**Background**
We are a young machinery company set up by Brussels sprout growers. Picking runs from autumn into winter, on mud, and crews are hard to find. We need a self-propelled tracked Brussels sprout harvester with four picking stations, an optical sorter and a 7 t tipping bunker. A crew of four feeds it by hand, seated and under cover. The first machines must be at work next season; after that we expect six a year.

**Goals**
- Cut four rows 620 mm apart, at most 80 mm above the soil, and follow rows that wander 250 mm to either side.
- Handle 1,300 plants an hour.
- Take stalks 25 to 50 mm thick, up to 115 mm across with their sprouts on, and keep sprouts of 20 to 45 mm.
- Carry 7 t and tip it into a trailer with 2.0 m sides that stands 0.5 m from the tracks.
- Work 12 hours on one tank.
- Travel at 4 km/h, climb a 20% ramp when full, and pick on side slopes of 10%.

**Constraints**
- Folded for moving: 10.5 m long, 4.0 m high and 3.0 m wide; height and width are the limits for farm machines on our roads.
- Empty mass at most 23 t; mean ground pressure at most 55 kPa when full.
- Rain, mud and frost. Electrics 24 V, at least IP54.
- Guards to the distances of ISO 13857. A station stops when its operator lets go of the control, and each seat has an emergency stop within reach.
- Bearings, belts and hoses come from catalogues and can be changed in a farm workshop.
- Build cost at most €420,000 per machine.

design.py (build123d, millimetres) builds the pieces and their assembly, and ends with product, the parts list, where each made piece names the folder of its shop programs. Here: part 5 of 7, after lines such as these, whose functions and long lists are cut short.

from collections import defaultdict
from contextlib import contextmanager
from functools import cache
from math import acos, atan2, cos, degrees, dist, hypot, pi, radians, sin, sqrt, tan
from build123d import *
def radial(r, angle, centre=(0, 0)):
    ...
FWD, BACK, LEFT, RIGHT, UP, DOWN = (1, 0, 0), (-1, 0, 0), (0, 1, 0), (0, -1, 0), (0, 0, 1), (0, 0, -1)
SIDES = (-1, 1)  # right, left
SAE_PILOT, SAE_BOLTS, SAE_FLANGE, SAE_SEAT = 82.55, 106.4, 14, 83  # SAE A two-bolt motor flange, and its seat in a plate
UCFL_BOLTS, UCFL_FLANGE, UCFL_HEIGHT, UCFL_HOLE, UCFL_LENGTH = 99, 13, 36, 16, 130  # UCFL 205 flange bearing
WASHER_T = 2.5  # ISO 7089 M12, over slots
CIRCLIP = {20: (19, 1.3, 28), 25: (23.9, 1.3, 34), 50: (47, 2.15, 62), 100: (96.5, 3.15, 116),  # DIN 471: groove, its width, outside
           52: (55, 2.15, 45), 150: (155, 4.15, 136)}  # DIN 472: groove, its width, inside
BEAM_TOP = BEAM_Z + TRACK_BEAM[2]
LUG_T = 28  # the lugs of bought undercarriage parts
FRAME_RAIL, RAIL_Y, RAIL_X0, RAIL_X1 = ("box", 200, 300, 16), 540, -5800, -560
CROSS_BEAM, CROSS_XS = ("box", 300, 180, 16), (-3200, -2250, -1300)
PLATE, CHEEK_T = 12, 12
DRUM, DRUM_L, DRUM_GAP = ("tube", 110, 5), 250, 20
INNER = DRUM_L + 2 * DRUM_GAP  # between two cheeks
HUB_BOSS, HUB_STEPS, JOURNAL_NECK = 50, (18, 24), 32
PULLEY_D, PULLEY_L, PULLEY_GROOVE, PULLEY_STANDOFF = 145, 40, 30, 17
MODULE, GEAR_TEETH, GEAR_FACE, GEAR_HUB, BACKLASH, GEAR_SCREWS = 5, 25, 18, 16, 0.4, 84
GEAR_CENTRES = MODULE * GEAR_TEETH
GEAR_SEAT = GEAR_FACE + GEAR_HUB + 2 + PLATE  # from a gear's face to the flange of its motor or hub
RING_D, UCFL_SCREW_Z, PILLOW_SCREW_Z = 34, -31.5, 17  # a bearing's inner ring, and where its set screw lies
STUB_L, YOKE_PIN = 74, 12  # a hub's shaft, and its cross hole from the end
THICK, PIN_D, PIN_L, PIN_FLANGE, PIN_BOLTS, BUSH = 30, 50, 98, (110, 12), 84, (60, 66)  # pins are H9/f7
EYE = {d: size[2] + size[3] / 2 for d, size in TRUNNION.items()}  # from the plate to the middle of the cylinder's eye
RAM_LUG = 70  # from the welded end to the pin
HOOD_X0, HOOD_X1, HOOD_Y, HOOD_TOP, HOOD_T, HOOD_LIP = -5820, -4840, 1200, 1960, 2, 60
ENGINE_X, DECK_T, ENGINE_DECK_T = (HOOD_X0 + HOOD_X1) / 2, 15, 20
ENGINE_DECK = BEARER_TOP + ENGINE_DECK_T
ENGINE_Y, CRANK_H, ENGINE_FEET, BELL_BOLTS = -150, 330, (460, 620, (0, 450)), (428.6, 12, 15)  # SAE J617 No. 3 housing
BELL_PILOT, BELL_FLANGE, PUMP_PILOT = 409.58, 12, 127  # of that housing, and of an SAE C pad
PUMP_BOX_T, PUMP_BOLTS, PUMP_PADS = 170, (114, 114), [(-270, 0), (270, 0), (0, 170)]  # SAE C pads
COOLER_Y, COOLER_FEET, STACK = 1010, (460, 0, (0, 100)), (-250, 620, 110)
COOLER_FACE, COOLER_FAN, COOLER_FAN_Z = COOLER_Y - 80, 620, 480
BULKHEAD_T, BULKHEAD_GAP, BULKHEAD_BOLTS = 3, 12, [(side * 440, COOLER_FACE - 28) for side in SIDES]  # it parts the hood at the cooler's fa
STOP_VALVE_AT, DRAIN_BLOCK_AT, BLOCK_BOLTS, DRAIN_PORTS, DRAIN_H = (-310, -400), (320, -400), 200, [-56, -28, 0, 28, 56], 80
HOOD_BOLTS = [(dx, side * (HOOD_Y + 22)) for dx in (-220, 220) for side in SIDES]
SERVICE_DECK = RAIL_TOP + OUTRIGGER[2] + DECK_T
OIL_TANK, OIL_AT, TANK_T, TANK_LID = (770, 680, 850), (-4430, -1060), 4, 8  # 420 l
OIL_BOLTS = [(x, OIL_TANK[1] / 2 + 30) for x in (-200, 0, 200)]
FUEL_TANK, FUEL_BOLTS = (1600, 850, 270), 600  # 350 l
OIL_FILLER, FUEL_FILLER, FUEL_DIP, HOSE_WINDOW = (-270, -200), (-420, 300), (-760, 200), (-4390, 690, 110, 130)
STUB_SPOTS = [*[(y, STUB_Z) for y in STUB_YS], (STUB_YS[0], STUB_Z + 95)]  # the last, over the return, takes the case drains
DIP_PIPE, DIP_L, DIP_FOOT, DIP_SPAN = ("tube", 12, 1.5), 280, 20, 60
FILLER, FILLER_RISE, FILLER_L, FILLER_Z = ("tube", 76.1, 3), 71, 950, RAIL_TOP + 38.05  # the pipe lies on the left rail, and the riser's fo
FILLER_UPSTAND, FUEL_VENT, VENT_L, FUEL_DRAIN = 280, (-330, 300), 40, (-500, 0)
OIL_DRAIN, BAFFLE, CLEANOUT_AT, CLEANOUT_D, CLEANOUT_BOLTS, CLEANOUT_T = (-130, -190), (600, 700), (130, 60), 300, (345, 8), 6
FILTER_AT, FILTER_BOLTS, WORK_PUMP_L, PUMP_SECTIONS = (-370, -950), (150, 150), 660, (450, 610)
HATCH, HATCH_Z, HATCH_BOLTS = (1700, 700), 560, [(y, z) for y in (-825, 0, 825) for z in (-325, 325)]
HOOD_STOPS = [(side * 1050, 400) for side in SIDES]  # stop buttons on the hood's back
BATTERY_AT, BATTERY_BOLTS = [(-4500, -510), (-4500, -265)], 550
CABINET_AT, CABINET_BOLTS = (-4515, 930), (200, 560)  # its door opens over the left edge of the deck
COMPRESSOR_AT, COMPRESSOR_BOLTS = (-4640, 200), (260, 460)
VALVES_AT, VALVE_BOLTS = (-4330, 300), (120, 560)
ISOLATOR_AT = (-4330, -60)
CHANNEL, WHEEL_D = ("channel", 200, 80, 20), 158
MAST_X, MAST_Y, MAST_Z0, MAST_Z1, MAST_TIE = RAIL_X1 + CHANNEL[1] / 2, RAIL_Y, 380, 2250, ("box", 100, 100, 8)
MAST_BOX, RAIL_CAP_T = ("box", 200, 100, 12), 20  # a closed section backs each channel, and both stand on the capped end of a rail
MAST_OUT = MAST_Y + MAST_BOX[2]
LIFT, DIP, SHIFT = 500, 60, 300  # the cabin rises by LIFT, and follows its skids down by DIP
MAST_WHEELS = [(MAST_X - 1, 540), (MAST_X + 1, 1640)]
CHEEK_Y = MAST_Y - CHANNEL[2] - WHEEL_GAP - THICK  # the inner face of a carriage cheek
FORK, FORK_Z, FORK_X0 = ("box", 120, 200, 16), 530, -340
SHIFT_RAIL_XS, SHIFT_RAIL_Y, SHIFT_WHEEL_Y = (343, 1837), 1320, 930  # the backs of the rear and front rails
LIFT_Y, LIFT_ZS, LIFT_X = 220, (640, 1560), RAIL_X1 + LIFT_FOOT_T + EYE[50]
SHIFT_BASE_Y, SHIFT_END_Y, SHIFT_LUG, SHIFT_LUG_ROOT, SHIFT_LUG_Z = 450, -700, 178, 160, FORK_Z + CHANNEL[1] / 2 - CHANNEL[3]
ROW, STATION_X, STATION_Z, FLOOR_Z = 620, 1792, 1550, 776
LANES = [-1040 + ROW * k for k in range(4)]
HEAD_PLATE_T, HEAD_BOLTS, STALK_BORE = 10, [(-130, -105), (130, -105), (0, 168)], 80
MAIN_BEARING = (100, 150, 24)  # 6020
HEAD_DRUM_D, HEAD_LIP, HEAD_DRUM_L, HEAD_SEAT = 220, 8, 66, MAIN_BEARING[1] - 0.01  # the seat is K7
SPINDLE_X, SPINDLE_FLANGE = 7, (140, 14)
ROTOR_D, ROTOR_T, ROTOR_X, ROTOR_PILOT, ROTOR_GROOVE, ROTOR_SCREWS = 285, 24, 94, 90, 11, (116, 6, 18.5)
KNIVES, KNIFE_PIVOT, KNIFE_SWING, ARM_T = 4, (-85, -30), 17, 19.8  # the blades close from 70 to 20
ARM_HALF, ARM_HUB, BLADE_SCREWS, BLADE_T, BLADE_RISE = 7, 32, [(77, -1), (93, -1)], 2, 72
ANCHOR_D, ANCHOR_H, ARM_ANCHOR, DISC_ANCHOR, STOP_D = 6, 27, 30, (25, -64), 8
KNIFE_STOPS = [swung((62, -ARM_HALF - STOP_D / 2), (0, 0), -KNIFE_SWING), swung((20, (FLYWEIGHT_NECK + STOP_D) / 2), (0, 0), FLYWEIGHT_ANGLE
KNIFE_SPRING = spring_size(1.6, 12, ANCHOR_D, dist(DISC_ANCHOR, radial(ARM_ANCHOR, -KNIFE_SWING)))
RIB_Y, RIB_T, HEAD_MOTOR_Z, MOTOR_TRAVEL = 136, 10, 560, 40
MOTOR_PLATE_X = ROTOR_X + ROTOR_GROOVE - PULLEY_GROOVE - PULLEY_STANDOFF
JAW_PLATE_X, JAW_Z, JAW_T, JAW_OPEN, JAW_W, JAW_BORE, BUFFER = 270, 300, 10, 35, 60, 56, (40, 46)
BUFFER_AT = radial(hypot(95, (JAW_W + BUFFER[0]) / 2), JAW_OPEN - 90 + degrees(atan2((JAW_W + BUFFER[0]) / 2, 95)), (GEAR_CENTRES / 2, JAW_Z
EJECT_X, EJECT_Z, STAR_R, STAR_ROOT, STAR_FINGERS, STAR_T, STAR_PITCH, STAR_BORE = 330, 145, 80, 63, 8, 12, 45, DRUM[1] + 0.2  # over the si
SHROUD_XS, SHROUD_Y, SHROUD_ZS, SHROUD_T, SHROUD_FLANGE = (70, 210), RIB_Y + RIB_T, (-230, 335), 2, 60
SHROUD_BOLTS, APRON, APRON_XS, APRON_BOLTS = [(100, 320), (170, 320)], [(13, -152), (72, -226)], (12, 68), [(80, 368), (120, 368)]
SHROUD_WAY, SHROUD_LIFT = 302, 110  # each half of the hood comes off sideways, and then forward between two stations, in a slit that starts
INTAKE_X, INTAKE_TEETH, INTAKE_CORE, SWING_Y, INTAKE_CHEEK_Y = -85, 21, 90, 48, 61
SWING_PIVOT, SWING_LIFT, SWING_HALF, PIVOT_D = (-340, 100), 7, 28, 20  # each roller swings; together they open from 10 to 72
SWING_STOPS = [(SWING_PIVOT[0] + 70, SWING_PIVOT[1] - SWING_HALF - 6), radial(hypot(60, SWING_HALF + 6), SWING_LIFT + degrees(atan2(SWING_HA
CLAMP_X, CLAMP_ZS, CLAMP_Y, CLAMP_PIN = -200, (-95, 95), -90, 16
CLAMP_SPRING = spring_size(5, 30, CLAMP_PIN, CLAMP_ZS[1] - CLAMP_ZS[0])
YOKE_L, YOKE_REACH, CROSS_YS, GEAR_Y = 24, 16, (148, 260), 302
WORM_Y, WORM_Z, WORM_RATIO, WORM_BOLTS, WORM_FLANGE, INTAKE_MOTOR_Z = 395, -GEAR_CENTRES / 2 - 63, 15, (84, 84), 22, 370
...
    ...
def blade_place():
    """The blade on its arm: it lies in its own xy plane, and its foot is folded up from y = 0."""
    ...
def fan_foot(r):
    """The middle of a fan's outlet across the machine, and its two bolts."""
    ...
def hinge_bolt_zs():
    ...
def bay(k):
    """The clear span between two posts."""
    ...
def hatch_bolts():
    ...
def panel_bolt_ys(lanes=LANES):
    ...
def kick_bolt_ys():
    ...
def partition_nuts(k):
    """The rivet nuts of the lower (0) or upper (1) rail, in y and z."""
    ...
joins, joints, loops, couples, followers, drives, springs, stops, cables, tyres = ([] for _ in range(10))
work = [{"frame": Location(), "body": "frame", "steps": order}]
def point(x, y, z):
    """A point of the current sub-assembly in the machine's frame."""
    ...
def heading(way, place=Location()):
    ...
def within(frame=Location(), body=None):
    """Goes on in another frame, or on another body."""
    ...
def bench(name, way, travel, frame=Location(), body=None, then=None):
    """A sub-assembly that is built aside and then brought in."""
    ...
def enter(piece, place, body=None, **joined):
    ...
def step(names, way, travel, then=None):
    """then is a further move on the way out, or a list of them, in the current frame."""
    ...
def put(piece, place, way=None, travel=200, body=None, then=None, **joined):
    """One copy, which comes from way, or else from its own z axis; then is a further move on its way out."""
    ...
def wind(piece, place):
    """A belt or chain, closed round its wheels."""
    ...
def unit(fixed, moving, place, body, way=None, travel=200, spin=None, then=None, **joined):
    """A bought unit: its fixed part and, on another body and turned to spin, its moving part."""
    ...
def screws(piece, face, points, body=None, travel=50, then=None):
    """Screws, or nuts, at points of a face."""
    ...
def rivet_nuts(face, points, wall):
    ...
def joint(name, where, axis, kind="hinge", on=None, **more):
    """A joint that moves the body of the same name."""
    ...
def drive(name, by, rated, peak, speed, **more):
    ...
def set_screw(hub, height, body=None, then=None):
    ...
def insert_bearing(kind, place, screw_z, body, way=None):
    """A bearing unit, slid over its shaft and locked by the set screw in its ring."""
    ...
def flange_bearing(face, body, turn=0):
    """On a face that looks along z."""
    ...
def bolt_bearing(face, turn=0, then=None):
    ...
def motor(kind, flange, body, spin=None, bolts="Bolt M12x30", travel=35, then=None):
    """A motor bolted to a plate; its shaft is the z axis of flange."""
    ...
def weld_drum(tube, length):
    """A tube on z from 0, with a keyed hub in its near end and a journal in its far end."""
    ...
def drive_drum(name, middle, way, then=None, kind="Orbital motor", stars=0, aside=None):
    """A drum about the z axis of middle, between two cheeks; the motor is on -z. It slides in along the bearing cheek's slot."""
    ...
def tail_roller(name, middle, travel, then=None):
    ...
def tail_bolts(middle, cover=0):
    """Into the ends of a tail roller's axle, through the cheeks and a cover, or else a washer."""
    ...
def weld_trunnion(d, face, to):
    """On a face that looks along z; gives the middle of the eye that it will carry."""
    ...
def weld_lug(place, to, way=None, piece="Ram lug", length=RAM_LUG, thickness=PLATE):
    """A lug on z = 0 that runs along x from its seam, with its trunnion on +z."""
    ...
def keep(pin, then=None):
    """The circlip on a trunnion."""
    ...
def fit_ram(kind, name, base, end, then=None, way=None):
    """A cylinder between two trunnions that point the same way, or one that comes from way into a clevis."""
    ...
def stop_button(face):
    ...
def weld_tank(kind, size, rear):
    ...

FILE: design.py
def fit_tanks():
    place = at(CROSS_XS[1], 0, BEAM_TOP)
    with bench("fuel tank", UP, 1000, place):
        _, lid = weld_tank("Fuel tank", FUEL_TANK, "Fuel tank wall")
        for spot in pair(DIP_SPAN, 90, FUEL_DIP):
            put("Dip pipe", at(*spot, PLATE + DIP_FOOT), travel=DIP_L, weld=lid)
        riser = put("Filler riser", at(*FUEL_FILLER, FILLER_Z - BEAM_TOP - FILLER_RISE, turn=90), weld=lid)
        put("Vent pipe", at(*FUEL_VENT, PLATE + FUEL_TANK[2]), travel=VENT_L, weld=lid)
        pipe = put("Filler pipe", at(*FUEL_FILLER, FILLER_Z - BEAM_TOP, LEFT, 90), weld=riser)
        elbow = at(FUEL_FILLER[0], FUEL_FILLER[1] + FILLER_L, FILLER_Z - BEAM_TOP, turn=90)
        put("Filler neck", elbow * Pos(0, 0, FILLER_UPSTAND), weld=put("Filler upstand", elbow, weld=pipe))
    screws("Bolt M12x25", place * Pos(0, 0, PLATE), grid(CROSS_XS[-1] - CROSS_XS[0], FUEL_BOLTS), travel=35)
    put("Drain plug", place * at(*FUEL_DRAIN, 0, DOWN), travel=40)
    place = at(*OIL_AT, SERVICE_DECK)
    with bench("oil tank", UP, 1000, place):
        wall, lid = weld_tank("Oil tank", OIL_TANK, "Oil tank port wall")
        for y, z in STUB_SPOTS:
            put("Tank stub", at(20 - OIL_TANK[0] / 2, y - OIL_AT[1], z - SERVICE_DECK, BACK), travel=30, weld=wall)
        put("Filler neck", at(*OIL_FILLER, PLATE + OIL_TANK[2] + TANK_LID), weld=lid)
        seat = at(*CLEANOUT_AT, PLATE + OIL_TANK[2] + TANK_LID)
        put("Cleanout gasket", seat, travel=30)
        put("Cleanout cover", seat * Pos(0, 0, SEAL_T), travel=30)
        screws("Bolt M8x16, thread lock", seat * Pos(0, 0, SEAL_T + CLEANOUT_T), ring(*CLEANOUT_BOLTS), travel=25)
    screws("Bolt M12x25", place * Pos(0, 0, PLATE), OIL_BOLTS, travel=35)
    put("Drain plug", place * at(*OIL_DRAIN, 0, DOWN), travel=40)


def bolt_down(piece, place, bolts):
    name = put(piece, place, UP, 800)
    screws("Bolt M12x25", place * Pos(0, 0, PLATE), bolts, travel=35)
    return name


def fit_bulkhead():
    """With it the fan can only blow through the cooler, and the warm air can only leave by the hood's left end."""
    with bench("bulkhead", LEFT, 350, Pos(0, COOLER_FACE, 0)):
        wall = put("Bulkhead", at())
        put("Bulkhead seal", upright(SEAL_T / 2, SEAL_T), LEFT, 30, glue=wall)
    screws("Bolt M8x16, thread lock", at(z=BULKHEAD_T), BULKHEAD_BOLTS, travel=25)


def fit_power():
    fit_tanks()
    for piece, spot, bolts in (*[("Battery", spot, pair(BATTERY_BOLTS)) for spot in BATTERY_AT], ("Isolator", ISOLATOR_AT, pair(110)), ("Control cabinet", CABINET_AT, grid(*CABINET_BOLTS)),
                               ("Compressor", COMPRESSOR_AT, grid(*COMPRESSOR_BOLTS)), ("Valve bank", VALVES_AT, grid(*VALVE_BOLTS))):
        bolt_down(piece, at(*spot, SERVICE_DECK, turn=-90 * (spot is CABINET_AT)), bolts)
    with within(Pos(ENGINE_X, 0, ENGINE_DECK)):
        for piece, spot in (("Travel stop valve", STOP_VALVE_AT), ("Drain block", DRAIN_BLOCK_AT)):
            bolt_down(piece, at(*spot), pair(BLOCK_BOLTS))
        put("Engine", at(0, ENGINE_Y, 0), travel=1200)
        for x, y in grid(*ENGINE_FEET):
            put("Bolt M16x45", at(x, ENGINE_Y + y, LUG_T), travel=50, then=(x, 0, 0))
        bell = at(0, ENGINE_Y, CRANK_H, RIGHT)
        put("Pump gearbox", bell)
        for x, z in ring(*BELL_BOLTS):
            put("Bolt M10x30", bell * Pos(x, z, BELL_FLANGE), travel=38, then=(200 if x > 0 else -200, 0, 0))
        for piece, pad in zip(("Travel pump", "Travel pump", "Work pump"), PUMP_PADS):
            put(piece, bell * Pos(*pad, PUMP_BOX_T))
            for x, z in grid(*PUMP_BOLTS):
                put("Bolt M12x45", bell * Pos(pad[0] + x, pad[1] + z, PUMP_BOX_T + 25), travel=46, then=(0, 0, z / 2))
        fit_bulkhead()
        put("Cooler", at(0, COOLER_Y, 0), LEFT)
        screws("Bolt M16x45", at(0, COOLER_Y, LUG_T), pair(*COOLER_FEET))
        bolt_down("Return filter", at(*FILTER_AT), grid(*FILTER_BOLTS))
        with bench("engine hood", UP, 1300):
            half = (HOOD_X1 - HOOD_X0) / 2
            top = put("Hood top", at(0, HOOD_Y, HOOD_TOP - ENGINE_DECK, RIGHT))
            walls = [put(piece, at(side * (half - HOOD_T), 0, 0, (side, 0, 0)), weld=top) for piece, side in (("Hood back", -1), ("Hood front", 1))]
            ends = [put(piece, at(0, side * HOOD_Y, 0, UP, 90 * side), (0, side, 0), weld=[top, *walls]) for piece, side in (("Hood right end", -1), ("Hood left end", 1))]
            put("Intake cowl", at(270, -HOOD_Y - HOOD_T / 2, 300, BACK), RIGHT, weld=ends[0])
            hatch = at(-half, 0, HATCH_Z, BACK)
            rivet_nuts(hatch, HATCH_BOLTS, walls[0])
            rivet_nuts(at(-half, 0, 0, BACK), HOOD_STOPS, walls[0])
        screws("Bolt M8x16, thread lock", at(z=HOOD_T), HOOD_BOLTS, travel=25)
        put("Service hatch", hatch, travel=30)
        screws("Bolt M8x16, thread lock", hatch * Pos(0, 0, HOOD_T), HATCH_BOLTS, travel=25)
        for y, z in HOOD_STOPS:
            stop_button(at(-half, y, z, BACK))


def weld_mast(rails, tie):
    posts = []
    for side, rail in zip(SIDES, rails):
        cap, place = put("Rail cap", at(RAIL_X1 - RAIL_CAP_T, side * RAIL_Y, BEAM_TOP, FWD), weld=[rail, tie]), at(MAST_X, side * MAST_Y, MAST_Z0, UP, 90 + 90 * side)
        posts.append(put("Mast post", place, FWD, weld=cap))
        posts.append(put("Mast box", place * Pos(0, -MAST_BOX[2] / 2, 0), FWD, weld=[cap, posts[-1]]))
    put("Mast tie", at(RAIL_X1 - MAST_TIE[1] / 2, MAST_OUT, MAST_Z1 - MAST_TIE[2] / 2, RIGHT), UP, weld=posts)
    foot = put("Lift foot", at(RAIL_X1, 0, LIFT_ZS[0], FWD), weld=tie)
    return [weld_trunnion(50, at(LIFT_X - EYE[50], side * LIFT_Y, LIFT_ZS[0], FWD), foot) for side in SIDES]


def mast_roller(name, face, carrier):
    """On a face that looks along z, and travels along its y."""
    with within(face):
        joint(name, (0, 0, 0), UP)
        joins.append([unit("Mast roller stud", "Mast roller", at(), name, UP, 40)[0], carrier, "weld"])


def fit_carriage(feet):
    lift = joint("lift", (MAST_X, 0, LIFT_ZS[1]), UP, "slide", range=[-DIP, LIFT])
    with bench("carriage", UP, MAST_Z1 - MAST_Z0 + 100, body=lift):
        tie = put("Fork tie", at(-100, CHEEK_Y - FORK[1], FORK_Z, RIGHT))
        arms = [put("Fork arm", at(FORK_X0, side * (CHEEK_Y - FORK[1] / 2), FORK_Z, FWD), (0, side, 0), weld=tie) for side in SIDES]
        cheeks = [put("Carriage cheek", upright(side * (CHEEK_Y + THICK / 2), THICK), (0, side, 0), weld=arm) for side, arm in zip(SIDES, arms)]
        head = put("Carriage head", at(LIFT_X - EYE[50] - THICK, 0, LIFT_ZS[1], FWD), UP, weld=cheeks)
        tops = [weld_trunnion(50, at(LIFT_X - EYE[50], side * LIFT_Y, LIFT_ZS[1], FWD), head) for side in SIDES]
        for y, arm in zip((-CHEEK_Y, SHIFT_RAIL_Y), arms):
            put("Rear shift rail", at(SHIFT_RAIL_XS[0], y, FORK_Z, RIGHT, 90), UP, 300, weld=arm)
        rail = put("Front shift rail", at(SHIFT_RAIL_XS[1], SHIFT_RAIL_Y, FORK_Z, RIGHT, -90), FWD, weld=arms)
        anchor = weld_lug(at(SHIFT_RAIL_XS[1] + CHANNEL[3], SHIFT_BASE_Y, SHIFT_LUG_Z, DOWN), rail, piece="Shift lug", length=SHIFT_LUG, thickness=THICK)
        for side, carrier in zip(SIDES, cheeks):
            for k, (x, z) in enumerate(MAST_WHEELS, 2 + side):
                mast_roller(f"mast wheel {k}", at(x, side * (CHEEK_Y + THICK), z, (0, side, 0)), carrier)
    rams = [fit_ram("Lift", f"{hand} lift", foot, top) for hand, foot, top in zip(("right", "left"), feet, tops)]
    drive(lift, rams[0], 150000, 200000, 50, brake=True)
    return anchor


def upright(y, thickness):
    """The place of a plate drawn in x and z that lies about y."""
    return at(0, y + thickness / 2, 0, RIGHT)


def weld_station():
    back = put("Station plate", at(-PLATE, 0, 0, FWD))
    ribs = [put("Station rib", upright(side * (RIB_Y + RIB_T / 2), RIB_T), FWD, weld=back) for side in SIDES]
    put("Motor plate", at(MOTOR_PLATE_X, 0, HEAD_MOTOR_Z, FWD), UP, weld=ribs)
    front = put("Jaw plate", at(JAW_PLATE_X, 0, 0, FWD), weld=ribs)
    for kind, side in (("motor", 1), ("bearing", -1)):
        put(f"Eject {kind} cheek", upright(side * (INNER + CHEEK_T) / 2, CHEEK_T), FWD, weld=front)
    cheeks = [put("Intake cheek", upright(side * (INTAKE_CHEEK_Y + CHEEK_T / 2), CHEEK_T), BACK, weld=back) for side in SIDES]
    put("Gear lug", upright(GEAR_Y + GEAR_SEAT - PLATE / 2, PLATE), BACK, weld=back)
    housing = put("Chopper housing", at(z=CHOPPER_FOOT), BACK, weld=cheeks)
    put("Stalk tube", at(CHOPPER_FRONT - CHOPPER_T, 0, 0, FWD), BACK, 320, weld=housing)
    put("Chopper bridge", at(CHOPPER_X, 0, BRIDGE_Z), BACK, weld=housing)
    put("Chopper lid", at(CHOPPER_X, 0, CHOPPER_TOP), weld=housing)
    put("Chopper foot", at(CHOPPER_X, 0, CHOPPER_FOOT - FOOT_T), DOWN, weld=housing)


def stretch(piece, size, start, end, axis):
    """Lays a tension spring with its hooks over two anchor pins, each (body, point), that run along axis."""
    a, b = Vector(start[1]), Vector(end[1])
    way = (b - a).normalized()
    gap = ((b - a).length - size[3]) / 2
    name = enter(piece, Location(Plane(a + way * gap, Vector(axis).cross(way), way)), start[0])
    springs.append({"copy": name, "from": [start[0], point(*(a + way * gap))], "to": [end[0], point(*(b - way * gap))]})
    step([name], heading(axis), 40)


def fit_knife(name, rotor):
    """In the frame of the knife's pivot, on the rotor."""
    pins, hook = [put("Knife stop", at(*spot, -16), press=rotor, travel=40) for spot in KNIFE_STOPS], radial(ARM_ANCHOR, -KNIFE_SWING)
    joint(name, (0, 0, 0), UP, range=[0, KNIFE_SWING])
    with bench(name, UP, 60, Rot(0, 0, -KNIFE_SWING), name):
        arm = put("Knife arm", at())
        put("Knife blade", blade_place(), UP, 30)
        screws("Blade screw, thread lock", at(z=ARM_T + BLADE_T), BLADE_SCREWS, travel=40)
    put("Pivot screw", at(z=20), travel=60)
    stretch("Knife spring", KNIFE_SPRING, (work[-1]["body"], (*DISC_ANCHOR, ANCHOR_H)), (name, (*hook, ANCHOR_H)), UP)
    heads = ANCHOR_H + KNIFE_SPRING[1] / 2 + 0.5
    put("Disc anchor", at(*DISC_ANCHOR, heads), press=rotor, travel=60)
    put("Arm anchor", at(*hook, heads), press=arm, travel=40, body=name)
    stops.extend({"joint": name, "at": angle, "between": [arm, pin]} for angle, pin in zip((0, KNIFE_SWING), pins))


def belt_pulley(name, flange):
    hub = flange * at(z=PULLEY_STANDOFF, turn=90)
    pulley = put("Pulley", hub, travel=60, body=name)
    set_screw(hub, PULLEY_L / 4, name)
    return pulley


def belt_motor(name, x, y, z):
    """A gear motor in slots, with its pulley."""
    flange = at(x, y, z, FWD)
    joint(name, (x, y, z), FWD)
    by = motor("Gear motor", flange * Rot(0, 0, 180), name, flange * Rot(0, 0, 90), "Bolt M12x45", 55)
    for piece, z in (("Washer M12", PLATE), ("Nut M12", PLATE + WASHER_T)):
        screws(piece, flange * Pos(0, 0, z), pair(SAE_BOLTS), travel=30)
    return by, belt_pulley(name, flange)


def fit_head(n):
    head, face = joint(f"head {n}", (0, 0, 0), FWD), lambda x: at(x, 0, 0, FWD)
    seat, width = HEAD_PLATE_T + HEAD_LIP, MAIN_BEARING[2]
    with bench(head, DOWN, 500):
        drum = put("Head drum", face(HEAD_PLATE_T), weld=put("Head plate", face(0)))
        rings = []
        for x in (seat, seat + width):
            outer, inner = unit("Main bearing", "Main bearing ring", face(x), head, FWD, 100)
            joins.append([outer, drum, "press"])
            rings.append(inner)
        put("Circlip 150", face(seat + 2 * width + 0.05), travel=30, snap=drum)
        with within(body=head):
            spindle = put("Head spindle", face(SPINDLE_X), travel=100, press=rings)
            put("Circlip 100", face(seat - CIRCLIP[100][1] + 0.05), BACK, 40, snap=spindle)
            rotor = put("Rotor disc", face(ROTOR_X), travel=50)
            screws("Rotor screw, thread lock", face(ROTOR_X + ROTOR_T), ring(*ROTOR_SCREWS))
            for k, knife in enumerate(knife_places(), 1):
                with within(face(ROTOR_X) * knife):
                    fit_knife(f"knife {n}.{k}", rotor)
    screws("Bolt M12x25", face(HEAD_PLATE_T), HEAD_BOLTS, travel=35)
    by, pulley = belt_motor(f"head motor {n}", MOTOR_PLATE_X, 0, HEAD_MOTOR_Z)
    couples.append({"follows": f"head motor {n}", "drive": head, "between": [pulley, rotor], "belt": wind("Head belt", face(ROTOR_X + ROTOR_GROOVE))})
    drive(head, by, 40, 44, 4500)


def fit_jaws(n):
    gears, seat = [], JAW_PLATE_X + PLATE
    for side, name in ((1, f"jaws {n}"), (-1, f"right jaw {n}")):
        y = side * GEAR_CENTRES / 2
        joint(name, (seat, y, JAW_Z), (-side, 0, 0), **({"range": [0, JAW_OPEN]} if side > 0 else {}))
        wheel = at(seat - GEAR_SEAT, y, JAW_Z, FWD, side * JAW_OPEN)
        with bench(name, BACK, 40, wheel, name):
            gears.append(put("Spur gear", at()))
            put("Centring arm", at(z=-JAW_T) if side > 0 else Rot(0, 180, 0), DOWN, 30)
            screws("Bolt M8x20", at(z=-JAW_T, up=DOWN), pair(GEAR_SCREWS, 90), travel=30)
        flange, spin = at(seat, y, JAW_Z, BACK, -90 * side), wheel * at(z=GEAR_SEAT, up=DOWN)
        if side > 0:
            drive(name, motor("Small orbital motor", flange, name, spin), 40, 80, 120)
        else:
            unit("Bearing hub", "Bearing hub shaft", flange, name, travel=90, spin=spin)
            screws("Bolt M12x30", flange * at(z=-SAE_FLANGE, up=DOWN), pair(UCFL_BOLTS), travel=35)
        set_screw(wheel, GEAR_FACE + GEAR_HUB / 2, name)
        put("Buffer", at(JAW_PLATE_X, side * BUFFER_AT[0], BUFFER_AT[1], BACK), travel=30)
    couples.append({"follows": f"right jaw {n}", "drive": f"jaws {n}", "ratio": 1, "between": gears[::-1]})


def across_intake(y, z, up=LEFT):
    """On the axis of an intake roller; its x axis points up."""
    return at(INTAKE_X, y, z, up, 90)


def cross_pin(end, z, shaft, body):
    """Through the yoke at the near (0) or far (1) end of a jointed shaft."""
    put("Spring pin", at(INTAKE_X, CROSS_YS[end] + SIDES[end] * (YOKE_REACH + YOKE_PIN), z - 20), travel=50, body=body, press=shaft)


def weld_swing(piece, side):
    """The upper (1) or lower (-1) frame of two arms on a tube."""
    pivot = Pos(SWING_PIVOT[0], 0, side * SWING_PIVOT[1])
    tube = put("Swing tube", pivot * at(0, -SWING_Y - CHEEK_T - 0.5, 0, LEFT))
    return [put(piece, pivot * Rot(90 - 90 * side, 0, 0) * upright(side * hand * (SWING_Y + CHEEK_T / 2), CHEEK_T), (0, hand, 0), 30, weld=tube) for hand in SIDES]


def swing_pin(side):
    y = INTAKE_CHEEK_Y + CHEEK_T
    pin = put("Swing pin", at(SWING_PIVOT[0], -y - 6, side * SWING_PIVOT[1], LEFT), RIGHT, 170)
    put("Circlip 20", at(SWING_PIVOT[0], y + 0.55, side * SWING_PIVOT[1], LEFT), travel=20, snap=pin)


def fit_roller(label, z, swing, gear):
    """A roller with its bearings and jointed shaft; gives the faces that the bearings are bolted to."""
    name = joint(label, (INTAKE_X, 0, z), LEFT, on=swing)
    roller, faces = put("Intake roller", across_intake(0, z), DOWN, 100, name), [at(INTAKE_X, side * (SWING_Y + CHEEK_T), z, (0, side, 0)) for side in SIDES]
    for face in faces:
        flange_bearing(face, name)
    near, far = across_intake(CROSS_YS[0], z), across_intake(CROSS_YS[1], z, RIGHT)
    cross = joint(f"{label} far cross", (INTAKE_X, CROSS_YS[1], z), UP, on=gear)
    inner = joint(f"{label} shaft bar", (INTAKE_X, CROSS_YS[1], z), FWD, on=cross)
    sleeve = joint(f"{label} shaft sleeve", (INTAKE_X, CROSS_YS[0], z), RIGHT, "slide", on=inner)
    star = joint(f"{label} near cross", (INTAKE_X, CROSS_YS[0], z), FWD, on=sleeve)
    loops.extend({"between": [star, name], "at": point(INTAKE_X, CROSS_YS[0], z + ear), "axis": heading(UP)} for ear in (-15, 15))
    step([enter("Shaft yoke", near, name), enter("Shaft cross", near, star), enter("Shaft sleeve", near * Rot(0, 0, 90), sleeve),
          enter("Shaft bar", far * Rot(0, 0, 90), inner), enter("Shaft cross", far, cross), enter("Shaft yoke", far, gear)], heading(LEFT), 40)
    cross_pin(0, z, roller, name)
    return faces

def fit_intake(n):
    low, high = -GEAR_CENTRES / 2, GEAR_CENTRES / 2
    lower, wheel = joint(f"intake {n}", (INTAKE_X, GEAR_Y, low), RIGHT), joint(f"upper gear {n}", (INTAKE_X, GEAR_Y, high), LEFT)
    swing = joint(f"swing {n}", (SWING_PIVOT[0], 0, SWING_PIVOT[1]), RIGHT, range=[0, SWING_LIFT])
    under = joint(f"lower swing {n}", (SWING_PIVOT[0], 0, -SWING_PIVOT[1]), LEFT)
    loops.append({"between": [under, swing], "type": "slot", "at": point(SWING_PIVOT[0], -SWING_Y - CHEEK_T / 2, 0), "axis": heading(LEFT), "along": heading(UP)})
    with bench(under, DOWN, 300, body=under):
        low_arms = weld_swing("Lower swing arm", -1)
    swing_pin(-1)
    with bench(f"lower roller {n}", UP, 400, body=under):
        faces = fit_roller(f"lower roller {n}", low, under, lower)
    with within(body=under):
        for face in faces:
            bolt_bearing(face)
    with bench(swing, UP, 350, body=swing, then=(-300, 0, 0)):
        arms = weld_swing("Swing arm", 1)
        for face in fit_roller(f"upper roller {n}", high, swing, wheel):
            bolt_bearing(face)
    swing_pin(1)
    bolts = screws("Bolt M12x25", at(0, -INTAKE_CHEEK_Y - CHEEK_T, 0, RIGHT), SWING_STOPS, travel=35)
    stops.extend({"joint": swing, "at": angle, "between": [arms[0], bolt]} for bolt, angle in zip(bolts, (0, SWING_LIFT)))
    followers.append({"joint": swing, "between": [arms[0], bolts[0]], "toward": -1})
    stretch("Clamp spring", CLAMP_SPRING, (under, (CLAMP_X, CLAMP_Y, CLAMP_ZS[0])), (swing, (CLAMP_X, CLAMP_Y, CLAMP_ZS[1])), RIGHT)
    for z, body, arm in zip(CLAMP_ZS, (under, swing), (low_arms[0], arms[0])):
        put("Clamp anchor", at(CLAMP_X, CLAMP_Y - CLAMP_SPRING[1] / 2 - 0.5, z, RIGHT), travel=60, body=body, press=arm)
    worm, flange = joint(f"worm {n}", (0, WORM_Y, WORM_Z), FWD), at(-PLATE, WORM_Y, WORM_Z, FWD)
    gears = [put("Spur gear", across_intake(GEAR_Y, low), DOWN, 150, lower)]
    box = [enter("Worm gearbox", flange), enter("Worm gearbox input", flange * Rot(0, 0, 90), worm), enter("Worm gearbox output", across_intake(GEAR_Y + GEAR_SEAT, low, RIGHT), lower)]
    step(box, heading(LEFT), 200)
    screws("Bolt M12x30", flange * Pos(0, 0, PLATE), grid(*WORM_BOLTS), travel=35)
    gears.append(put("Spur gear", across_intake(GEAR_Y, high), UP, 200, wheel))
    hub = at(INTAKE_X, GEAR_Y + GEAR_SEAT, high, RIGHT)
    stub = unit("Bearing hub", "Bearing hub shaft", hub, wheel, travel=90, spin=across_intake(GEAR_Y + GEAR_SEAT, high, RIGHT))[1]
    screws("Bolt M12x30", hub * at(z=-SAE_FLANGE, up=DOWN), pair(UCFL_BOLTS), travel=35)
    for z, shaft, body in ((low, box[2], lower), (high, stub, wheel)):
        set_screw(across_intake(GEAR_Y, z), GEAR_FACE + GEAR_HUB / 2, body)
        cross_pin(1, z, shaft, body)
    driven = belt_pulley(worm, flange)
    by, pulley = belt_motor(f"intake motor {n}", -PLATE, WORM_Y, INTAKE_MOTOR_Z)
    belt = wind("Intake belt", flange * Pos(0, 0, PULLEY_STANDOFF + PULLEY_GROOVE))
    couples.extend([{"follows": wheel, "drive": lower, "ratio": 1, "between": gears[::-1]},
                    {"follows": worm, "drive": lower, "ratio": WORM_RATIO, "between": box[1:], "unit": True},
                    {"follows": f"intake motor {n}", "drive": worm, "between": [pulley, driven], "belt": belt}])
    drive(lower, by, 120, 240, 420)
    put("Intake belt guard", at(z=INTAKE_GUARD_ZS[0]), FWD, 60)
    screws("Bolt M8x16, thread lock", at(BELT_GUARD_T, 0, 0, FWD), INTAKE_GUARD_BOLTS, travel=70)


def fit_chopper(n):
    name, top = joint(f"chopper {n}", (CHOPPER_X, 0, 0), UP), at(CHOPPER_X, 0, CHOPPER_TOP, DOWN, 180)
    inside = CHOPPER_FRONT - CHOPPER_T - PLATE
    put("Shear bar", at(inside, 0, 0, FWD), BACK, 150)
    screws("Bolt M8x20", at(inside, 0, 0, BACK), [(-y, z) for y, z in SHEAR_BOLTS], travel=150)
    with bench(name, BACK, 250, top * Pos(0, 0, DRUM_GAP), name):
        tube = weld_drum("Chopper tube", CHOPPER_L)
        for turn in (90, 270):
            with within(at(z=CHOPPER_TOP - DRUM_GAP, turn=turn)):  # the rotor is balanced with its knives on
                put("Knife holder", at((DRUM[1] + KNIFE_HOLDER[1]) / 2, 0, -CHOPPER_KNIFE[1] / 2), FWD, 50, weld=tube)
                lead_face = at(DRUM[1] / 2, -KNIFE_HOLDER[2] / 2 - CHOPPER_KNIFE[2], 0, LEFT, 180)
                put("Chopper knife", lead_face, FWD, 50)
                screws("Bolt M8x20", lead_face * at(up=DOWN), KNIFE_BOLTS, travel=30)
    face = at(CHOPPER_X, 0, BRIDGE_Z, DOWN)
    flange_bearing(face, name, 90)
    bolt_bearing(face, 90)
    drive(name, motor("Chopper motor", top * Pos(0, 0, -CHEEK_T), name), 35, 40, 7200)
    set_screw(top * Pos(0, 0, DRUM_GAP - HUB_STEPS[0]), HUB_STEPS[0] / 2, name)
    put("Chopper guard", at(z=CHOPPER_FOOT + 8), BACK, 100)
    for side in SIDES:
        screws("Bolt M8x16, thread lock", at(0, side * (CHOPPER_W / 2 + GUARD_T), 0, (0, side, 0)), [(-side * x, z) for x, z in GUARD_BOLTS], travel=30)


def bolt_to_rib(side, spots):
    screws("Bolt M8x16, thread lock", at(0, side * (SHROUD_Y + SHROUD_T), 0, (0, side, 0)), [(-side * x, z) for x, z in spots], travel=30)


def fit_apron(n):
    (x0, z0), (x1, z1) = APRON
    with bench(f"apron {n}", DOWN, 600):
        apron = put("Hood apron", Pos(x0, 0, z0) * Rot(0, degrees(atan2(z0 - z1, x1 - x0)), 0))
        for side in SIDES:
            put("Apron cheek", upright(side * (SHROUD_Y + SHROUD_T / 2), SHROUD_T), (0, side, 0), 50, weld=apron)
    for side in SIDES:
        bolt_to_rib(side, APRON_BOLTS)


def fit_hood(n):
    """In the finished cabin, the way that its halves come off for a new belt, spring or knife; the first one leaves by the door."""
    place, face = at(z=SHROUD_ZS[0]), at(SENSOR_X, SHROUD_Y + SHROUD_T, 0, LEFT, 90)
    flange, out = SHROUD_Y + SHROUD_T - SHROUD_FLANGE, [(0, 0, SHROUD_LIFT), (CABIN_L - STATION_X, 0, 0)]
    if n == 1:
        put("Right head hood", place, RIGHT, 400)
    else:
        put("Right head hood", place, RIGHT, ROW - SHROUD_WAY - SHROUD_FLANGE - flange, then=out)
    with bench(f"head hood {n}", LEFT, SHROUD_WAY - flange, then=out):
        rivet_nuts(face, [(SENSOR_BOLT, 0)], put("Head hood", place))
    for side in SIDES:
        bolt_to_rib(side, SHROUD_BOLTS)
    put("Stalk sensor", face, travel=30)
    put("Bolt M8x20", face * Pos(SENSOR_BOLT, 0, 8), travel=30)


def fit_station(n):
    weld_station()
    fit_head(n)
    fit_intake(n)
    fit_chopper(n)
    fit_jaws(n)
    put("Head belt guard", at(), UP, 100)
    screws("Bolt M8x16, thread lock", at(JAW_PLATE_X + PLATE + BELT_GUARD_T, 0, 0, FWD), HEAD_GUARD_BOLTS, travel=25)
    fit_apron(n)
    for name, side in ((f"eject {n}", 1), (f"lower eject {n}", -1)):  # two motors in series, which share the pressure
        drive(name, drive_drum(name, at(EJECT_X, 0, side * EJECT_Z, RIGHT), FWD, kind="Small orbital motor", stars=3)[1], 30, 40, 1800)


ELEVATOR = at(ELEVATOR_HEAD[0], SORTER_Y, ELEVATOR_HEAD[1]) * Rot(0, ELEVATOR_SLOPE, 0)
SIDE_SIEVE = at(SIEVE_X, SIDE_SIEVE_Y, SIEVE_Z, turn=-90)
SIEVE, SORTER, SPREADER = at(SIEVE_X, SIEVE_Y, SIEVE_Z, turn=90), at(SORTER_X, SORTER_Y, SORTER_Z), at(SPREADER_X, SORTER_Y, SPREADER_Z)


def side_place(piece, side):
    """A conveyor's side is a plate, or a channel whose lower flange is level with the cheeks' foot."""
    if piece.endswith("wall"):
        return upright(side * (INNER + SIEVE_WALL[0]) / 2, SIEVE_WALL[0])
    return at(CHEEK, side * INNER / 2, (LOW_SIDE[1] - SIDE[1]) / 2 if "low" in piece else 0, FWD, -90 * side)


def weld_conveyor(length, right, left, guide=None, size=GUIDE, tail="Tail cheek"):
    """Sides, ties, cheeks and guides; the motor will stand on the left."""
    count = round(length / 500)
    xs = [CHEEK + 60 + k * (length - 2 * CHEEK - 120) / max(count - 1, 1) for k in range(count)]
    sides = [put(right, side_place(right, -1))]
    ties = [put("Conveyor tie", at(x, INNER / 2, DRUM[1] / 2 - 1 - CONVEYOR_TIE[2] / 2, RIGHT), LEFT, 50, weld=sides[0]) for x in xs]
    sides.append(put(left, side_place(left, 1), LEFT, 50, weld=ties))
    for side, head, name in zip(SIDES, ("Bearing cheek", "Motor cheek"), sides):
        put(head, upright(side * (INNER + CHEEK_T) / 2, CHEEK_T), BACK, 50, weld=name)
        sides.append(put(tail, Pos(length, side * (INNER + CHEEK_T) / 2, 0) * Rot(0, 0, 180) * upright(0, CHEEK_T), FWD, 50, weld=name))
    guides = [put(guide, at(0, side * (INNER - size[1]) / 2, GUIDE_Z + size[2] / 2, FWD), UP, 80, weld=name) for side, name in zip(SIDES, sides) if guide]
    if guides and size is GUIDE:
        put("Belt kerb", at(length - 30, INNER / 2 - size[1], GUIDE_Z + size[2] / 2, RIGHT), UP, 80, weld=guides)
    return sides


def fit_boot(tail):
    """The tail roller's bolts clamp it, so that it follows the take-up."""
    with bench("boot", FWD, 190, tail):
        half = INNER / 2 + CHEEK_T
        trough = put("Elevator boot", at(z=-half))
        for side in SIDES:
            put("Boot side", at(z=side * (half + BOOT_SIDE_T / 2) - BOOT_SIDE_T / 2), (0, 0, side), weld=trough)
    tail_bolts(tail, BOOT_SIDE_T)


def fit_conveyor(name, length, speed=625, close=tail_bolts, then=None, torques=(150, 240), tail_way=(150,), aside=None):
    tail = at(length, 0, 0, RIGHT)
    drum, by = drive_drum(name, at(up=RIGHT), BACK, then, aside=aside)
    roller = tail_roller(name + " tail", tail, *tail_way)
    couples.append({"follows": name + " tail", "drive": name, "between": [roller, drum], "belt": wind(name.capitalize() + " belt", at(up=RIGHT))})
    close(tail)
    drive(name, by, *torques, speed)


def bolt_through_floor(points, foot):
    screws("Bolt M12x45", at(z=FLOOR_Z + foot), points, travel=50)
    screws("Nut M12", at(z=FLOOR_Z - FLOOR_T, up=DOWN), [(x, -y) for x, y in points], travel=30)


def weld_crop_path(floors, rail):
    """The frames of elevator and sieves, and the ducts, on the cabin's floor."""
    brackets = [[put("Elevator bracket", Pos(x, SORTER_Y, z) * upright(side * (INNER + ELEVATOR_SIDE[2]) / 2, PLATE), UP, weld=under)
                 for x, z, under in zip(BRACKET_XS, (REAR_RAIL_TOP, FLOOR_Z), (rail, floors[0]))] for side in SIDES]
    with bench("elevator frame", (-cos(radians(ELEVATOR_SLOPE)), 0, sin(radians(ELEVATOR_SLOPE))), ELEVATOR_L, ELEVATOR):
        sides = channels = weld_conveyor(ELEVATOR_L, "Elevator side", "Elevator side", "Elevator guide", ELEVATOR_GUIDE, "Foot cheek")
    joins.extend([side, bracket, "weld"] for side, row in zip(sides, brackets) for bracket in row)
    for name, frame, length, runs in (("Sieve", SIEVE, SIEVE_L, SIEVE_LEGS), ("Side sieve", SIDE_SIEVE, SIDE_SIEVE_L, [SIDE_SIEVE_L / 2])):
        feet = [[(frame * Pos(run, side * (INNER + LEG[1] - 20) / 2, 0)).position for run in runs] for side in SIDES]
        legs = [[put("Sieve leg", at(foot.X, foot.Y, FLOOR_Z), weld=floors[1 + (foot.X > SIEVE_X)]) for foot in row] for row in feet]
        with bench(f"{name.lower()} frame", UP, 200, frame):
            sides = weld_conveyor(length, f"{name} wall", f"{name} wall", f"{name} guide")
        joins.extend([side, leg, "weld"] for side, row in zip(sides, legs) for leg in row)
    legs, hoods = [put("Duct leg", at(*spot, FLOOR_Z), weld=floors[1]) for spot in DUCT_LEGS], []
    for k, (x, y, (first, second)) in enumerate(zip(SUCTION_XS, FAN_YS, (("Suction duct", "Cross duct"), ("Long suction duct", "Long cross duct")))):
        duct = put(second, at(x, y, FAN_Z, RIGHT), UP, weld=[put(first, at(FAN_X, y, FAN_Z, FWD), UP, weld=legs[k]), *legs[2:2 + k]])
        port = put("Suction port wall", at(x, SORTER_Y, SUCTION_Z, turn=180), travel=300, weld=[duct, *hoods])
        hoods = [put("Suction wall", at(x, SORTER_Y, SUCTION_Z), travel=300, weld=port)]
        put("Suction lid", at(x, SORTER_Y, SUCTION_Z + SUCTION[2]), weld=[port, *hoods])
    return channels, weld_lug(at(SORTER_RAM_X, SORTER_RAM_BASE[0], FLOOR_Z, FWD, 90), floors[1])


def fit_crop_path(channels, anchor):
    with within(ELEVATOR):
        fit_conveyor("elevator", ELEVATOR_L, close=fit_boot)
        for side, channel in zip(SIDES, channels):
            rivet_nuts(at(z=ELEVATOR_SIDE[1] / 2), [(x, y) for x, y in COVER_BOLTS if y * side > 0], channel)
        put("Elevator cover", at(), travel=30, then=(-COVER_L, 0, 0))
        screws("Bolt M8x16, thread lock", at(z=ELEVATOR_SIDE[1] / 2 + COVER_T), COVER_BOLTS, travel=20)
    with within(SIEVE):
        fit_conveyor("sieve", SIEVE_L, aside=[(150, 0, 0), (0, -200, 0)])
    with within(SIDE_SIEVE):
        fit_conveyor("side sieve", SIDE_SIEVE_L, aside=(100, 0, 0), torques=(40, 90), tail_way=(80, [(0, 250, 0), (-120, 0, 0)]))  # in series with the sieve's motor, on the pressure that this leaves
    head = at(SORTER_HEAD_X, SORTER_Y, SORTER_Z + SIDE[1] / 2)
    cabin, level = work[-1]["body"], joint("levelling", (PIVOT_XS[0], SORTER_Y, SORTER_AXIS), FWD, range=[-SORTER_TILT, SORTER_TILT])
    with bench("sorter", FWD, 2600, body=level):
        with within(SORTER):
            sides = weld_conveyor(SORTER_L, "Sorter side", "Sorter side", "Sorter guide")
        end = weld_lug(at(SORTER_RAM_X, SORTER_RAM_END[0] - RAM_LUG, SORTER_RAM_END[1], FWD), sides[1])
        for x, way, to in zip(PIVOT_XS, (BACK, FWD), (sides[:2], sides[2:])):
            face = at(x - way[0] * 45, SORTER_Y, SORTER_AXIS, way) * Pos(0, 0, -PLATE)
            put("Sorter pivot", face, travel=30, weld=put("Sorter yoke", face, DOWN, weld=to))
            with within(body=cabin):
                insert_bearing("Pillow block", at(x - way[0] * 20, SORTER_Y, SORTER_AXIS, way), PILLOW_SCREW_Z, level, way)
        for side, channel in zip(SIDES, sides):
            rivet_nuts(head, [(x, y) for x, y in grid(*SORTER_BOLTS) if y * side > 0], channel)
        with within(SORTER):
            fit_conveyor("sorter", SORTER_L, 1360)  # fast enough to throw sound sprouts over the reject gap into the boot
    for x, way in zip(PIVOT_XS, (-1, 1)):
        bolt_through_floor(pair(PILLOW_BOLTS, 90, (x - way * 20, SORTER_Y)), PILLOW_BASE)
    with within(body=level):
        put("Optical sorter", head, travel=100)
        screws("Bolt M8x20", head * Pos(0, 0, 8), grid(*SORTER_BOLTS), travel=25)
    drive(level, fit_ram("Sorter", "sorter", anchor, end), 1500, 2400, 3, brake=True)
    for size, r, y in zip(("Large", "Small"), FAN_RS, FAN_YS):
        name = joint(f"{size.lower()} fan", (FAN_X, y, FAN_Z), BACK)  # the blades run down on the outlet's side
        drive(name, unit(f"{size} leaf fan", f"{size} impeller", at(FAN_X, y, FAN_Z, FWD), name, UP, 800), 20, 23, 12000)
        screws("Bolt M8x20", at(FAN_X, y, FLOOR_Z + 8), [(x, dy) for dy, x in fan_foot(r)[1]], travel=25)


ROOF = at(z=EAVE_Z) * Rot(0, ROOF_SLOPE, 0)


def across(x, y, z, turn=0):
    """The place of a bar that runs from y to the right."""
    return at(x, y, z, RIGHT, turn)


def weld_cabin_floor():
    middle = BEAM_UNDER + SIDE_BEAM[2] / 2
    sides = [put("Side beam", at(0, -FLOOR_Y - SIDE_BEAM[1] / 2, middle, FWD))]
    beams = [put(f"{kind} beam", across(x, FLOOR_Y, middle), LEFT, 50, weld=sides[0]) for kind, x in zip(("Rear floor", "Wheel", "Floor", "Wheel", "Floor"), FLOOR_BEAM_XS)]
    sides.append(put("Side beam", at(0, FLOOR_Y + SIDE_BEAM[1] / 2, middle, FWD), LEFT, 50, weld=beams))
    for side, beam in zip(SIDES, sides):
        sill = put("Sill", at(-SILL_TAIL, side * (FRAME_Y + SILL[2] / 2), SKIRT_Z - SILL[1] / 2, FWD, 90), (0, side, 0), weld=beam)
        put("Door step", upright(side * (FRAME_Y + SILL[2] - 8 - STEP_W / 2), STEP_W), DOWN, 50, weld=sill)
        posts = [put("Skid post", at(x, side * SKID_Y, SKID_Z + SKID[1] / 2), DOWN, 50, weld=beam) for x in SKID_POST_XS]
        put("Skid", at(SKID_XS[0], side * SKID_Y, SKID_Z, FWD, -90), DOWN, 50, weld=posts)
    hanger = put("Shift hanger", at(FLOOR_BEAM_XS[3] - THICK / 2, SHIFT_END_Y, BEAM_UNDER, FWD), DOWN, 50, weld=beams[3])
    end = weld_lug(at(FLOOR_BEAM_XS[3] + THICK / 2, SHIFT_END_Y, SHIFT_LUG_Z, DOWN), hanger, piece="Cabin lug", thickness=THICK)
    for y in SAW_YS:
        leg = put("Saw leg", at(FLOOR_BEAM_XS[-1], y, SAW_PLATE_Z + PLATE), DOWN, 50, weld=beams[-1])
        top = put("Saw plate", at(SAW_X, y, SAW_PLATE_Z), DOWN, 50, weld=leg)
        put("Saw gusset", Pos(FLOOR_BEAM_XS[-1] + SAW_LEG[1] / 2, 0, SAW_PLATE_Z + PLATE) * upright(y, FINGER_T), LEFT, 200, weld=[leg, top])
        guard = put("Saw guard", at(SAW_X, y, SAW_Z - 20), DOWN, 50, weld=top)
        for side in SIDES:
            put("Saw finger", at(SAW_X, y, FINGER_Z + FINGER_T * (side < 0), (0, 0, side)), DOWN, 60, weld=guard)
    well = put("Footwell", at(0, FLOOR_Y - FOOTWELL_T, 0, RIGHT), FWD, 500, weld=beams[-1])
    for side, beam in zip(SIDES, sides):
        put("Footwell end", upright(side * (FLOOR_Y - FOOTWELL_T / 2), FOOTWELL_T), FWD, 500, weld=[well, beam])
    spans = (beams[:3], beams[2:4], beams[3:])
    return sides, well, [put(f"{where} floor", at(z=FLOOR_Z - FLOOR_T), weld=under) for where, under in zip(("Rear", "Middle", "Front"), spans)], end


def weld_cabin_walls(sides, floors):
    posts, rails = {}, {}
    for side, beam in zip(SIDES, sides):
        out, y = (0, side, 0), side * POST_Y
        posts[side] = [put(f"{where} post", at(x, y, FLOOR_Z - FLOOR_T), weld=beam) for where, x in zip(("Rear", "Middle", "Station", "Front"), POST_XS)]
        put("Crush tube", at(POST_XS[2] - POST[1] / 2, y, HANGER_Z + HANGER[1] / 2, FWD), travel=POST[1] + 5, weld=posts[side][2])
        with within(ROOF):
            rails[side] = put("Eave rail", at(2, y, -ROOF_RIM[2] / 2, FWD), UP, weld=posts[side])
        for k, where in enumerate(("Rear", "Middle", "Front")):
            rails[side, k] = [put(f"{where} wall rail", at(bay(k)[0], y, z, FWD), out, weld=posts[side][k:k + 2])
                              for z in (WINDOW_ZS if k < 2 else [LINTEL_Z + WALL_RAIL[2] / 2])]
    inner = FRAME_Y - POST[2]
    rear = [put("Back rail", across(BRIDGE[1] / 2, inner, z), BACK, weld=[posts[side][0] for side in SIDES]) for z in BACK_RAIL_ZS]
    front = put("Cross rail", across(CABIN_L - BRIDGE[1] / 2, inner, BRIDGE_TOP - BRIDGE[2] / 2), FWD, weld=[posts[side][3] for side in SIDES])
    hinges = [weld_lug(at(CABIN_L, y, CANOPY_AT[1], RIGHT), front) for y in (CANOPY_HINGE_Y + PLATE + EYE[25], PLATE + EYE[25] - CANOPY_HINGE_Y)]
    bases = []
    for side in SIDES:
        pad = put("Canopy ram plate", upright(side * (inner - PLATE / 2), PLATE), (0, -side, 0), 30, weld=posts[side][3])
        bases.append(weld_trunnion(25, at(CANOPY_RAM_BASE[0], side * (inner - PLATE), CANOPY_RAM_BASE[1], (0, -side, 0)), pad))
    lintels = [rails[side, 2][0] for side in SIDES]
    rails["buttons"] = put("Button rail", across(SEAT_STOP_X, inner, LINTEL_Z + WALL_RAIL[2] / 2), UP, weld=lintels)
    jambs = [put("Partition post", at(PARTITION_X + PARTITION_POST[1] / 2, side * (PARTITION_Y + PARTITION_POST[2] / 2), FLOOR_Z - FLOOR_T), (0, side, 0), weld=[beam, lintel])
             for side, beam, lintel in zip(SIDES, sides, lintels)]
    rails["partition"] = [put("Partition rail", across(PARTITION_X + BRIDGE[1] / 2, PARTITION_Y, z), BACK, weld=jambs) for z in PARTITION_ZS]
    return posts, rails, rear, hinges, bases


def fit_saw(n, y):
    name, top = joint(f"saw {n}", (SAW_X, y, SAW_Z), DOWN), at(SAW_X, y, SAW_TOP, DOWN)  # clockwise from above: the teeth lead, and the cut tightens the nut
    depth = lambda d: top * Pos(0, 0, d)
    width = SAW_BEARING[2]
    with bench(name, UP, 200):
        housing, rings = put("Saw housing", top), []
        for d in (SAW_SEAT + width, SAW_SEAT):
            outer, inner = unit("Saw bearing", "Saw bearing ring", depth(d), name, UP, 110)
            joins.append([outer, housing, "press"])
            rings.append(inner)
        put("Circlip 52", depth(SAW_SEAT - CIRCLIP[52][1] + 0.05), UP, 80, snap=housing)
        put("Saw spindle", depth(10) * Rot(0, 0, 90), UP, 170, name, press=rings)
        put("Saw seal", depth(SAW_SEAT + 2 * width + SAW_LIP), travel=80, press=housing)
    face = SAW_SEAT + 2 * width + SAW_HUB
    with within(body=name):
        for piece, d in (("Saw flange", face - SAW_HUB), ("Saw blade", face), ("Saw clamp", face + SAW_T), ("Nut M20", face + SAW_T + 10)):
            put(piece, depth(d), travel=70)
    by = unit("Gear motor", "Gear motor shaft", top * Rot(0, 0, 90), name, travel=70)
    screws("Bolt M12x45", at(SAW_X, y, SAW_TOP + SAE_FLANGE), pair(SAE_BOLTS, 90))
    drive(name, by, 20, 23, 12000)


def fit_roof():
    with bench("roof", UP, 1500, ROOF):
        rims = [put("Roof rim", at(0, -POST_Y, ROOF_RIM[2] / 2, FWD))]
        xs = [min(max(k * ROOF_L / ROOF_PANELS, BOW[2] / 2), ROOF_L - BOW[2] / 2) for k in range(ROOF_PANELS + 1)]
        bows = [put("Lamp bow" if x == xs[-1] else "Roof bow", at(x, BOW[1] / 2 - FRAME_Y, ROOF_RIM[2] + BOW[1] / 2, LEFT, 90), UP, 50, weld=rims[0]) for x in xs]
        put("Roof rim", at(0, POST_Y, ROOF_RIM[2] / 2, FWD), DOWN, 50, weld=bows)
        panels = [put("Roof panel", at((k + (side < 0)) * ROOF_L / ROOF_PANELS, 0, 0, (side, 0, 0)), UP, weld=bows[k:k + 2]) for k in range(ROOF_PANELS) for side in SIDES]
    with within(ROOF):
        screws("Bolt M8x20", at(z=-ROOF_RIM[2], up=DOWN), [(x, side * POST_Y) for x in ROOF_BOLT_XS for side in SIDES], travel=25)
        for y in LAMP_YS:
            face = at(ROOF_L, y, ROOF_RIM[2] + BOW[1] / 2, FWD)
            rivet_nuts(face, [(0, 0)], bows[-1])
            put("Work lamp", face, travel=100)
            put("Bolt M8x20", face * Pos(0, 0, 8), travel=30)
        put("Aerial", at(*AERIAL_AT, ROOF_RIM[2] + BOW[1] + SKIN_T), glue=panels[0])


def fit_canopy(hinges, bases):
    canopy, ends = joint("canopy", (CANOPY_AT[0], 0, CANOPY_AT[1]), LEFT, range=list(CANOPY_RANGE)), []
    with bench(canopy, RIGHT, 45, at(CANOPY_AT[0], 0, CANOPY_AT[1]) * Rot(0, CANOPY_DROP, 0), canopy):
        rails = [put("Canopy rail", across(CANOPY_START + CANOPY_RAIL[1] / 2, CANOPY_Y, 0))]
        middle = put("Canopy bar", at(CANOPY_START + CANOPY_RAIL[1], 0, 0, FWD), weld=rails[0])
        rails.append(put("Canopy rail", across(CANOPY_L - CANOPY_RAIL[1] / 2, CANOPY_Y, 0), FWD, weld=middle))
        for side in SIDES:
            edge = put("Canopy side", at(CANOPY_START, side * (CANOPY_Y + CANOPY_SIDE[1] / 2), CANOPY_RAM_END[1], FWD, 90 + 90 * side), (0, side, 0), weld=rails)
            ends.append(weld_trunnion(25, at(CANOPY_RAM_END[0], side * CANOPY_Y, CANOPY_RAM_END[1], (0, -side, 0)), edge))
            put("Canopy eye", Pos(0, side * CANOPY_HINGE_Y, 0) * upright(side * 2, 20), BACK, weld=rails[0])
        for side in SIDES:
            bed = at(0, side * (CANOPY_Y + CANOPY_BAR[1] / 2) / 2, CANOPY_RAIL[2] / 2)
            put("Canopy pane", bed * Pos(0, 0, SEAL_T), glue=put("Canopy seal", bed, glue=[*rails, middle]))
    for hinge in hinges:
        keep(hinge)
    rams = [fit_ram("Canopy", f"{hand} canopy", base, end, (0, 0, -450)) for hand, base, end in zip(("right", "left"), bases, ends)]
    drive(canopy, rams[0], 2400, 3000, 8, brake=True)  # with the canopy shut, where the lever is shortest


def fit_hatch(side, posts):
    out, spots = (0, side, 0), [(-side * x, z) for x, z in hatch_bolts()]
    for post_copy, nuts in zip(posts, (spots[:2], spots[2:])):
        rivet_nuts(at(0, side * FRAME_Y, 0, out), nuts, post_copy)
    with bench(f"{'left' if side > 0 else 'right'} hatch", out, 50):
        frame = put("Hatch frame", upright(side * (FRAME_Y + SKIN_T / 2), SKIN_T))
        bed = put("Middle seal", upright(side * (CABIN_Y + SEAL_T / 2), SEAL_T), out, 50, glue=frame)
        put("Middle window", upright(side * (CABIN_Y + SEAL_T + PANE_T / 2), PANE_T), out, 50, glue=bed)
    screws("Bolt M8x16, thread lock", at(0, side * CABIN_Y, 0, out), spots, travel=25)


def fit_door(side, post_copy):
    hand, out, cabin = "left" if side > 0 else "right", (0, side, 0), work[-1]["body"]
    face = lambda y, x=0, z=0, way=side: at(x, side * y, z, (0, way, 0))
    spots = lambda x: [(-side * x, z) for z in hinge_bolt_zs()]
    y, inside, pin = side * (FRAME_Y - DOOR_FRAME[2] / 2), FRAME_Y - DOOR_FRAME[2], (HINGE_X, side * (FRAME_Y + HINGE_OUT))
    door = joint(f"{hand} door", (*pin, HINGE_ZS[0]), (0, 0, side), range=[0, DOOR_OPEN], holds_by="hand")
    lock = put("Door lock", face(FRAME_Y - POST[2], STILE_XS[1], LOCK_Z), travel=100)
    screws("Bolt M8x20", face(FRAME_Y - POST[2] - PLATE, STILE_XS[1], LOCK_Z, -side), pair(LOCK_BOLTS, 90), travel=30)
    rivet_nuts(face(FRAME_Y), spots(HINGE_X - HINGE_BOLTS[0] / 2), post_copy)
    with bench(door, out, 100, body=door):
        stiles = [put("Hinge stile", at(STILE_XS[0], y, DOOR_ZS[0], turn=90 - 90 * side))]
        half = DOOR_FRAME[1] / 2
        bars = [put("Door rail", at(STILE_XS[0] + half, y, z, FWD, 90), out, 50, weld=stiles[0]) for z in (DOOR_ZS[0] + half, *WINDOW_ZS, DOOR_ZS[1] - half)]
        stiles.append(put("Lock stile", at(STILE_XS[1], y, DOOR_ZS[0], turn=90 - 90 * side), out, 50, weld=bars))
        rivet_nuts(face(FRAME_Y), spots(STILE_XS[0]), stiles[0])
        rivet_nuts(face(FRAME_Y, STILE_XS[1], HANDLE_Z), pair(HANDLE_BOLTS, 90), stiles[1])
        rivet_nuts(face(inside, STILE_XS[1], LOCK_Z, -side), pair(ARMATURE_BOLTS, 90), stiles[1])
        for piece, backing in (("Front lower panel", bars[:2]), ("Door top panel", bars[2:])):
            put(piece, upright(side * (CABIN_Y - SKIN_T / 2), SKIN_T), out, 50, glue=[*stiles, *backing])
        glaze(side, "Front", [*stiles, *bars[1:3]])
        put("Door handle", face(CABIN_Y, STILE_XS[1], HANDLE_Z), travel=30)
        screws("Bolt M8x16, thread lock", face(CABIN_Y + HINGE_T, STILE_XS[1], HANDLE_Z), pair(HANDLE_BOLTS, 90), travel=25)
        armature = put("Lock armature", face(inside, STILE_XS[1], LOCK_Z, -side), travel=30)
        screws("Bolt M8x16, thread lock", face(inside - ARMATURE_T, STILE_XS[1], LOCK_Z, -side), pair(ARMATURE_BOLTS, 90), travel=25)
        with within(body=cabin):
            hinges = [unit("Door hinge", "Door hinge leaf", at(*pin, z, (0, 0, side)), door, out, 50) for z in HINGE_ZS]
        screws("Bolt M8x16, thread lock", face(CABIN_Y + HINGE_T), spots(STILE_XS[0]), travel=25)
    screws("Bolt M8x16, thread lock", face(FRAME_Y + HINGE_T), spots(HINGE_X - HINGE_BOLTS[0] / 2), travel=25)
    stops.extend({"joint": door, "at": angle, "between": met} for angle, met in ((0, [armature, lock]), (DOOR_OPEN, hinges[0][::-1])))


def glaze(side, where, frame):
    bed = put(f"{where} seal", upright(side * (FRAME_Y + SEAL_T / 2), SEAL_T), (0, side, 0), 50, glue=frame)
    put(f"{where} window", upright(side * (FRAME_Y + SEAL_T + PANE_T / 2), PANE_T), (0, side, 0), 50, glue=bed)

def fit_crew_place(well, rails):
    """The partition with its four mouths, and for each operator a seat, a foot switch and a stop button."""
    face = at(PARTITION_FACE, 0, 0, FWD)
    for k, rail in enumerate(rails["partition"]):
        rivet_nuts(face, partition_nuts(k), rail)
    for side in SIDES:
        put("Kick panel", at(0, side * (KICK_W / 2 + 2) + KICK_W / 2, 0, RIGHT), FWD, CABIN_L - PARTITION_X)
    screws("Bolt M8x16, thread lock", face * Pos(0, 0, SKIN_T), [(y, KICK_ROW) for y in kick_bolt_ys()], travel=25)
    screws("Bolt M8x16, thread lock", at(z=FLOOR_Z + SKIN_T), [(KICK_FOOT_X, y) for y in kick_bolt_ys()], travel=25)
    put("Terminal", at(*TERMINAL_AT, FLOOR_Z), FWD, 700)
    screws("Bolt M8x20", at(*TERMINAL_AT, FLOOR_Z + 8), pair(TERMINAL_BOLTS), travel=25)
    for y, spot in zip(SEAT_YS, PEDAL_SPOTS):
        put("Seat", at(SEAT_X, y, FLOOR_Z), RIGHT, 20, then=(900, 0, 0))
        screws("Bolt M8x20", at(SEAT_X, y, FLOOR_Z + 8), grid(*SEAT_BOLTS), travel=25)
        rivet_nuts(at(*spot, FOOTWELL_Z), pair(PEDAL_BOLTS, 90), well)
        put("Foot switch", at(*spot, FOOTWELL_Z), travel=300)
        screws("Bolt M8x20", at(*spot, FOOTWELL_Z + 8), pair(PEDAL_BOLTS, 90), travel=130)
        over = at(SEAT_STOP_X, y + BUTTON_OFFSET, LINTEL_Z, DOWN)
        rivet_nuts(over, [(0, 0)], rails["buttons"])
        stop_button(over)
    for n, lane in enumerate(LANES, 1):
        with within(Pos(STATION_X, lane, STATION_Z)):
            fit_hood(n)
    for n, lane in enumerate(LANES, 1):
        with bench(f"station panel {n}", FWD, 70, face * Pos(lane, 0, 0), then=[(0, 0, 100), (250, 0, 0)]):  # it lifts out over the seat
            panel = put("Station panel", at())
            put("Mouth tube", at(0, STATION_Z, SKIN_T - MOUTH_L), DOWN, 80, weld=panel)
            put("Trip ring", at(0, STATION_Z, SKIN_T), travel=30, glue=panel)
        screws("Bolt M8x16, thread lock", face * Pos(0, 0, SKIN_T), [(y, z) for y in panel_bolt_ys([lane]) for z in PANEL_ROWS], travel=25)


def fit_guard_rail():
    (x, z), inner = GUARD_RAIL_AT, FRAME_Y - POST[2] - PLATE - RAIL_FLANGE[2]
    with bench("guard rail", FWD, 200):
        rail = put("Guard rail", across(x, inner, z))
        for side in SIDES:
            put("Rail flange", at(x, side * inner, z, (0, side, 0)), travel=30, weld=rail)
    for side in SIDES:
        screws("Bolt M8x16, thread lock", at(x, side * inner, z, (0, -side, 0)), pair(RAIL_BOLTS, 90), travel=25)
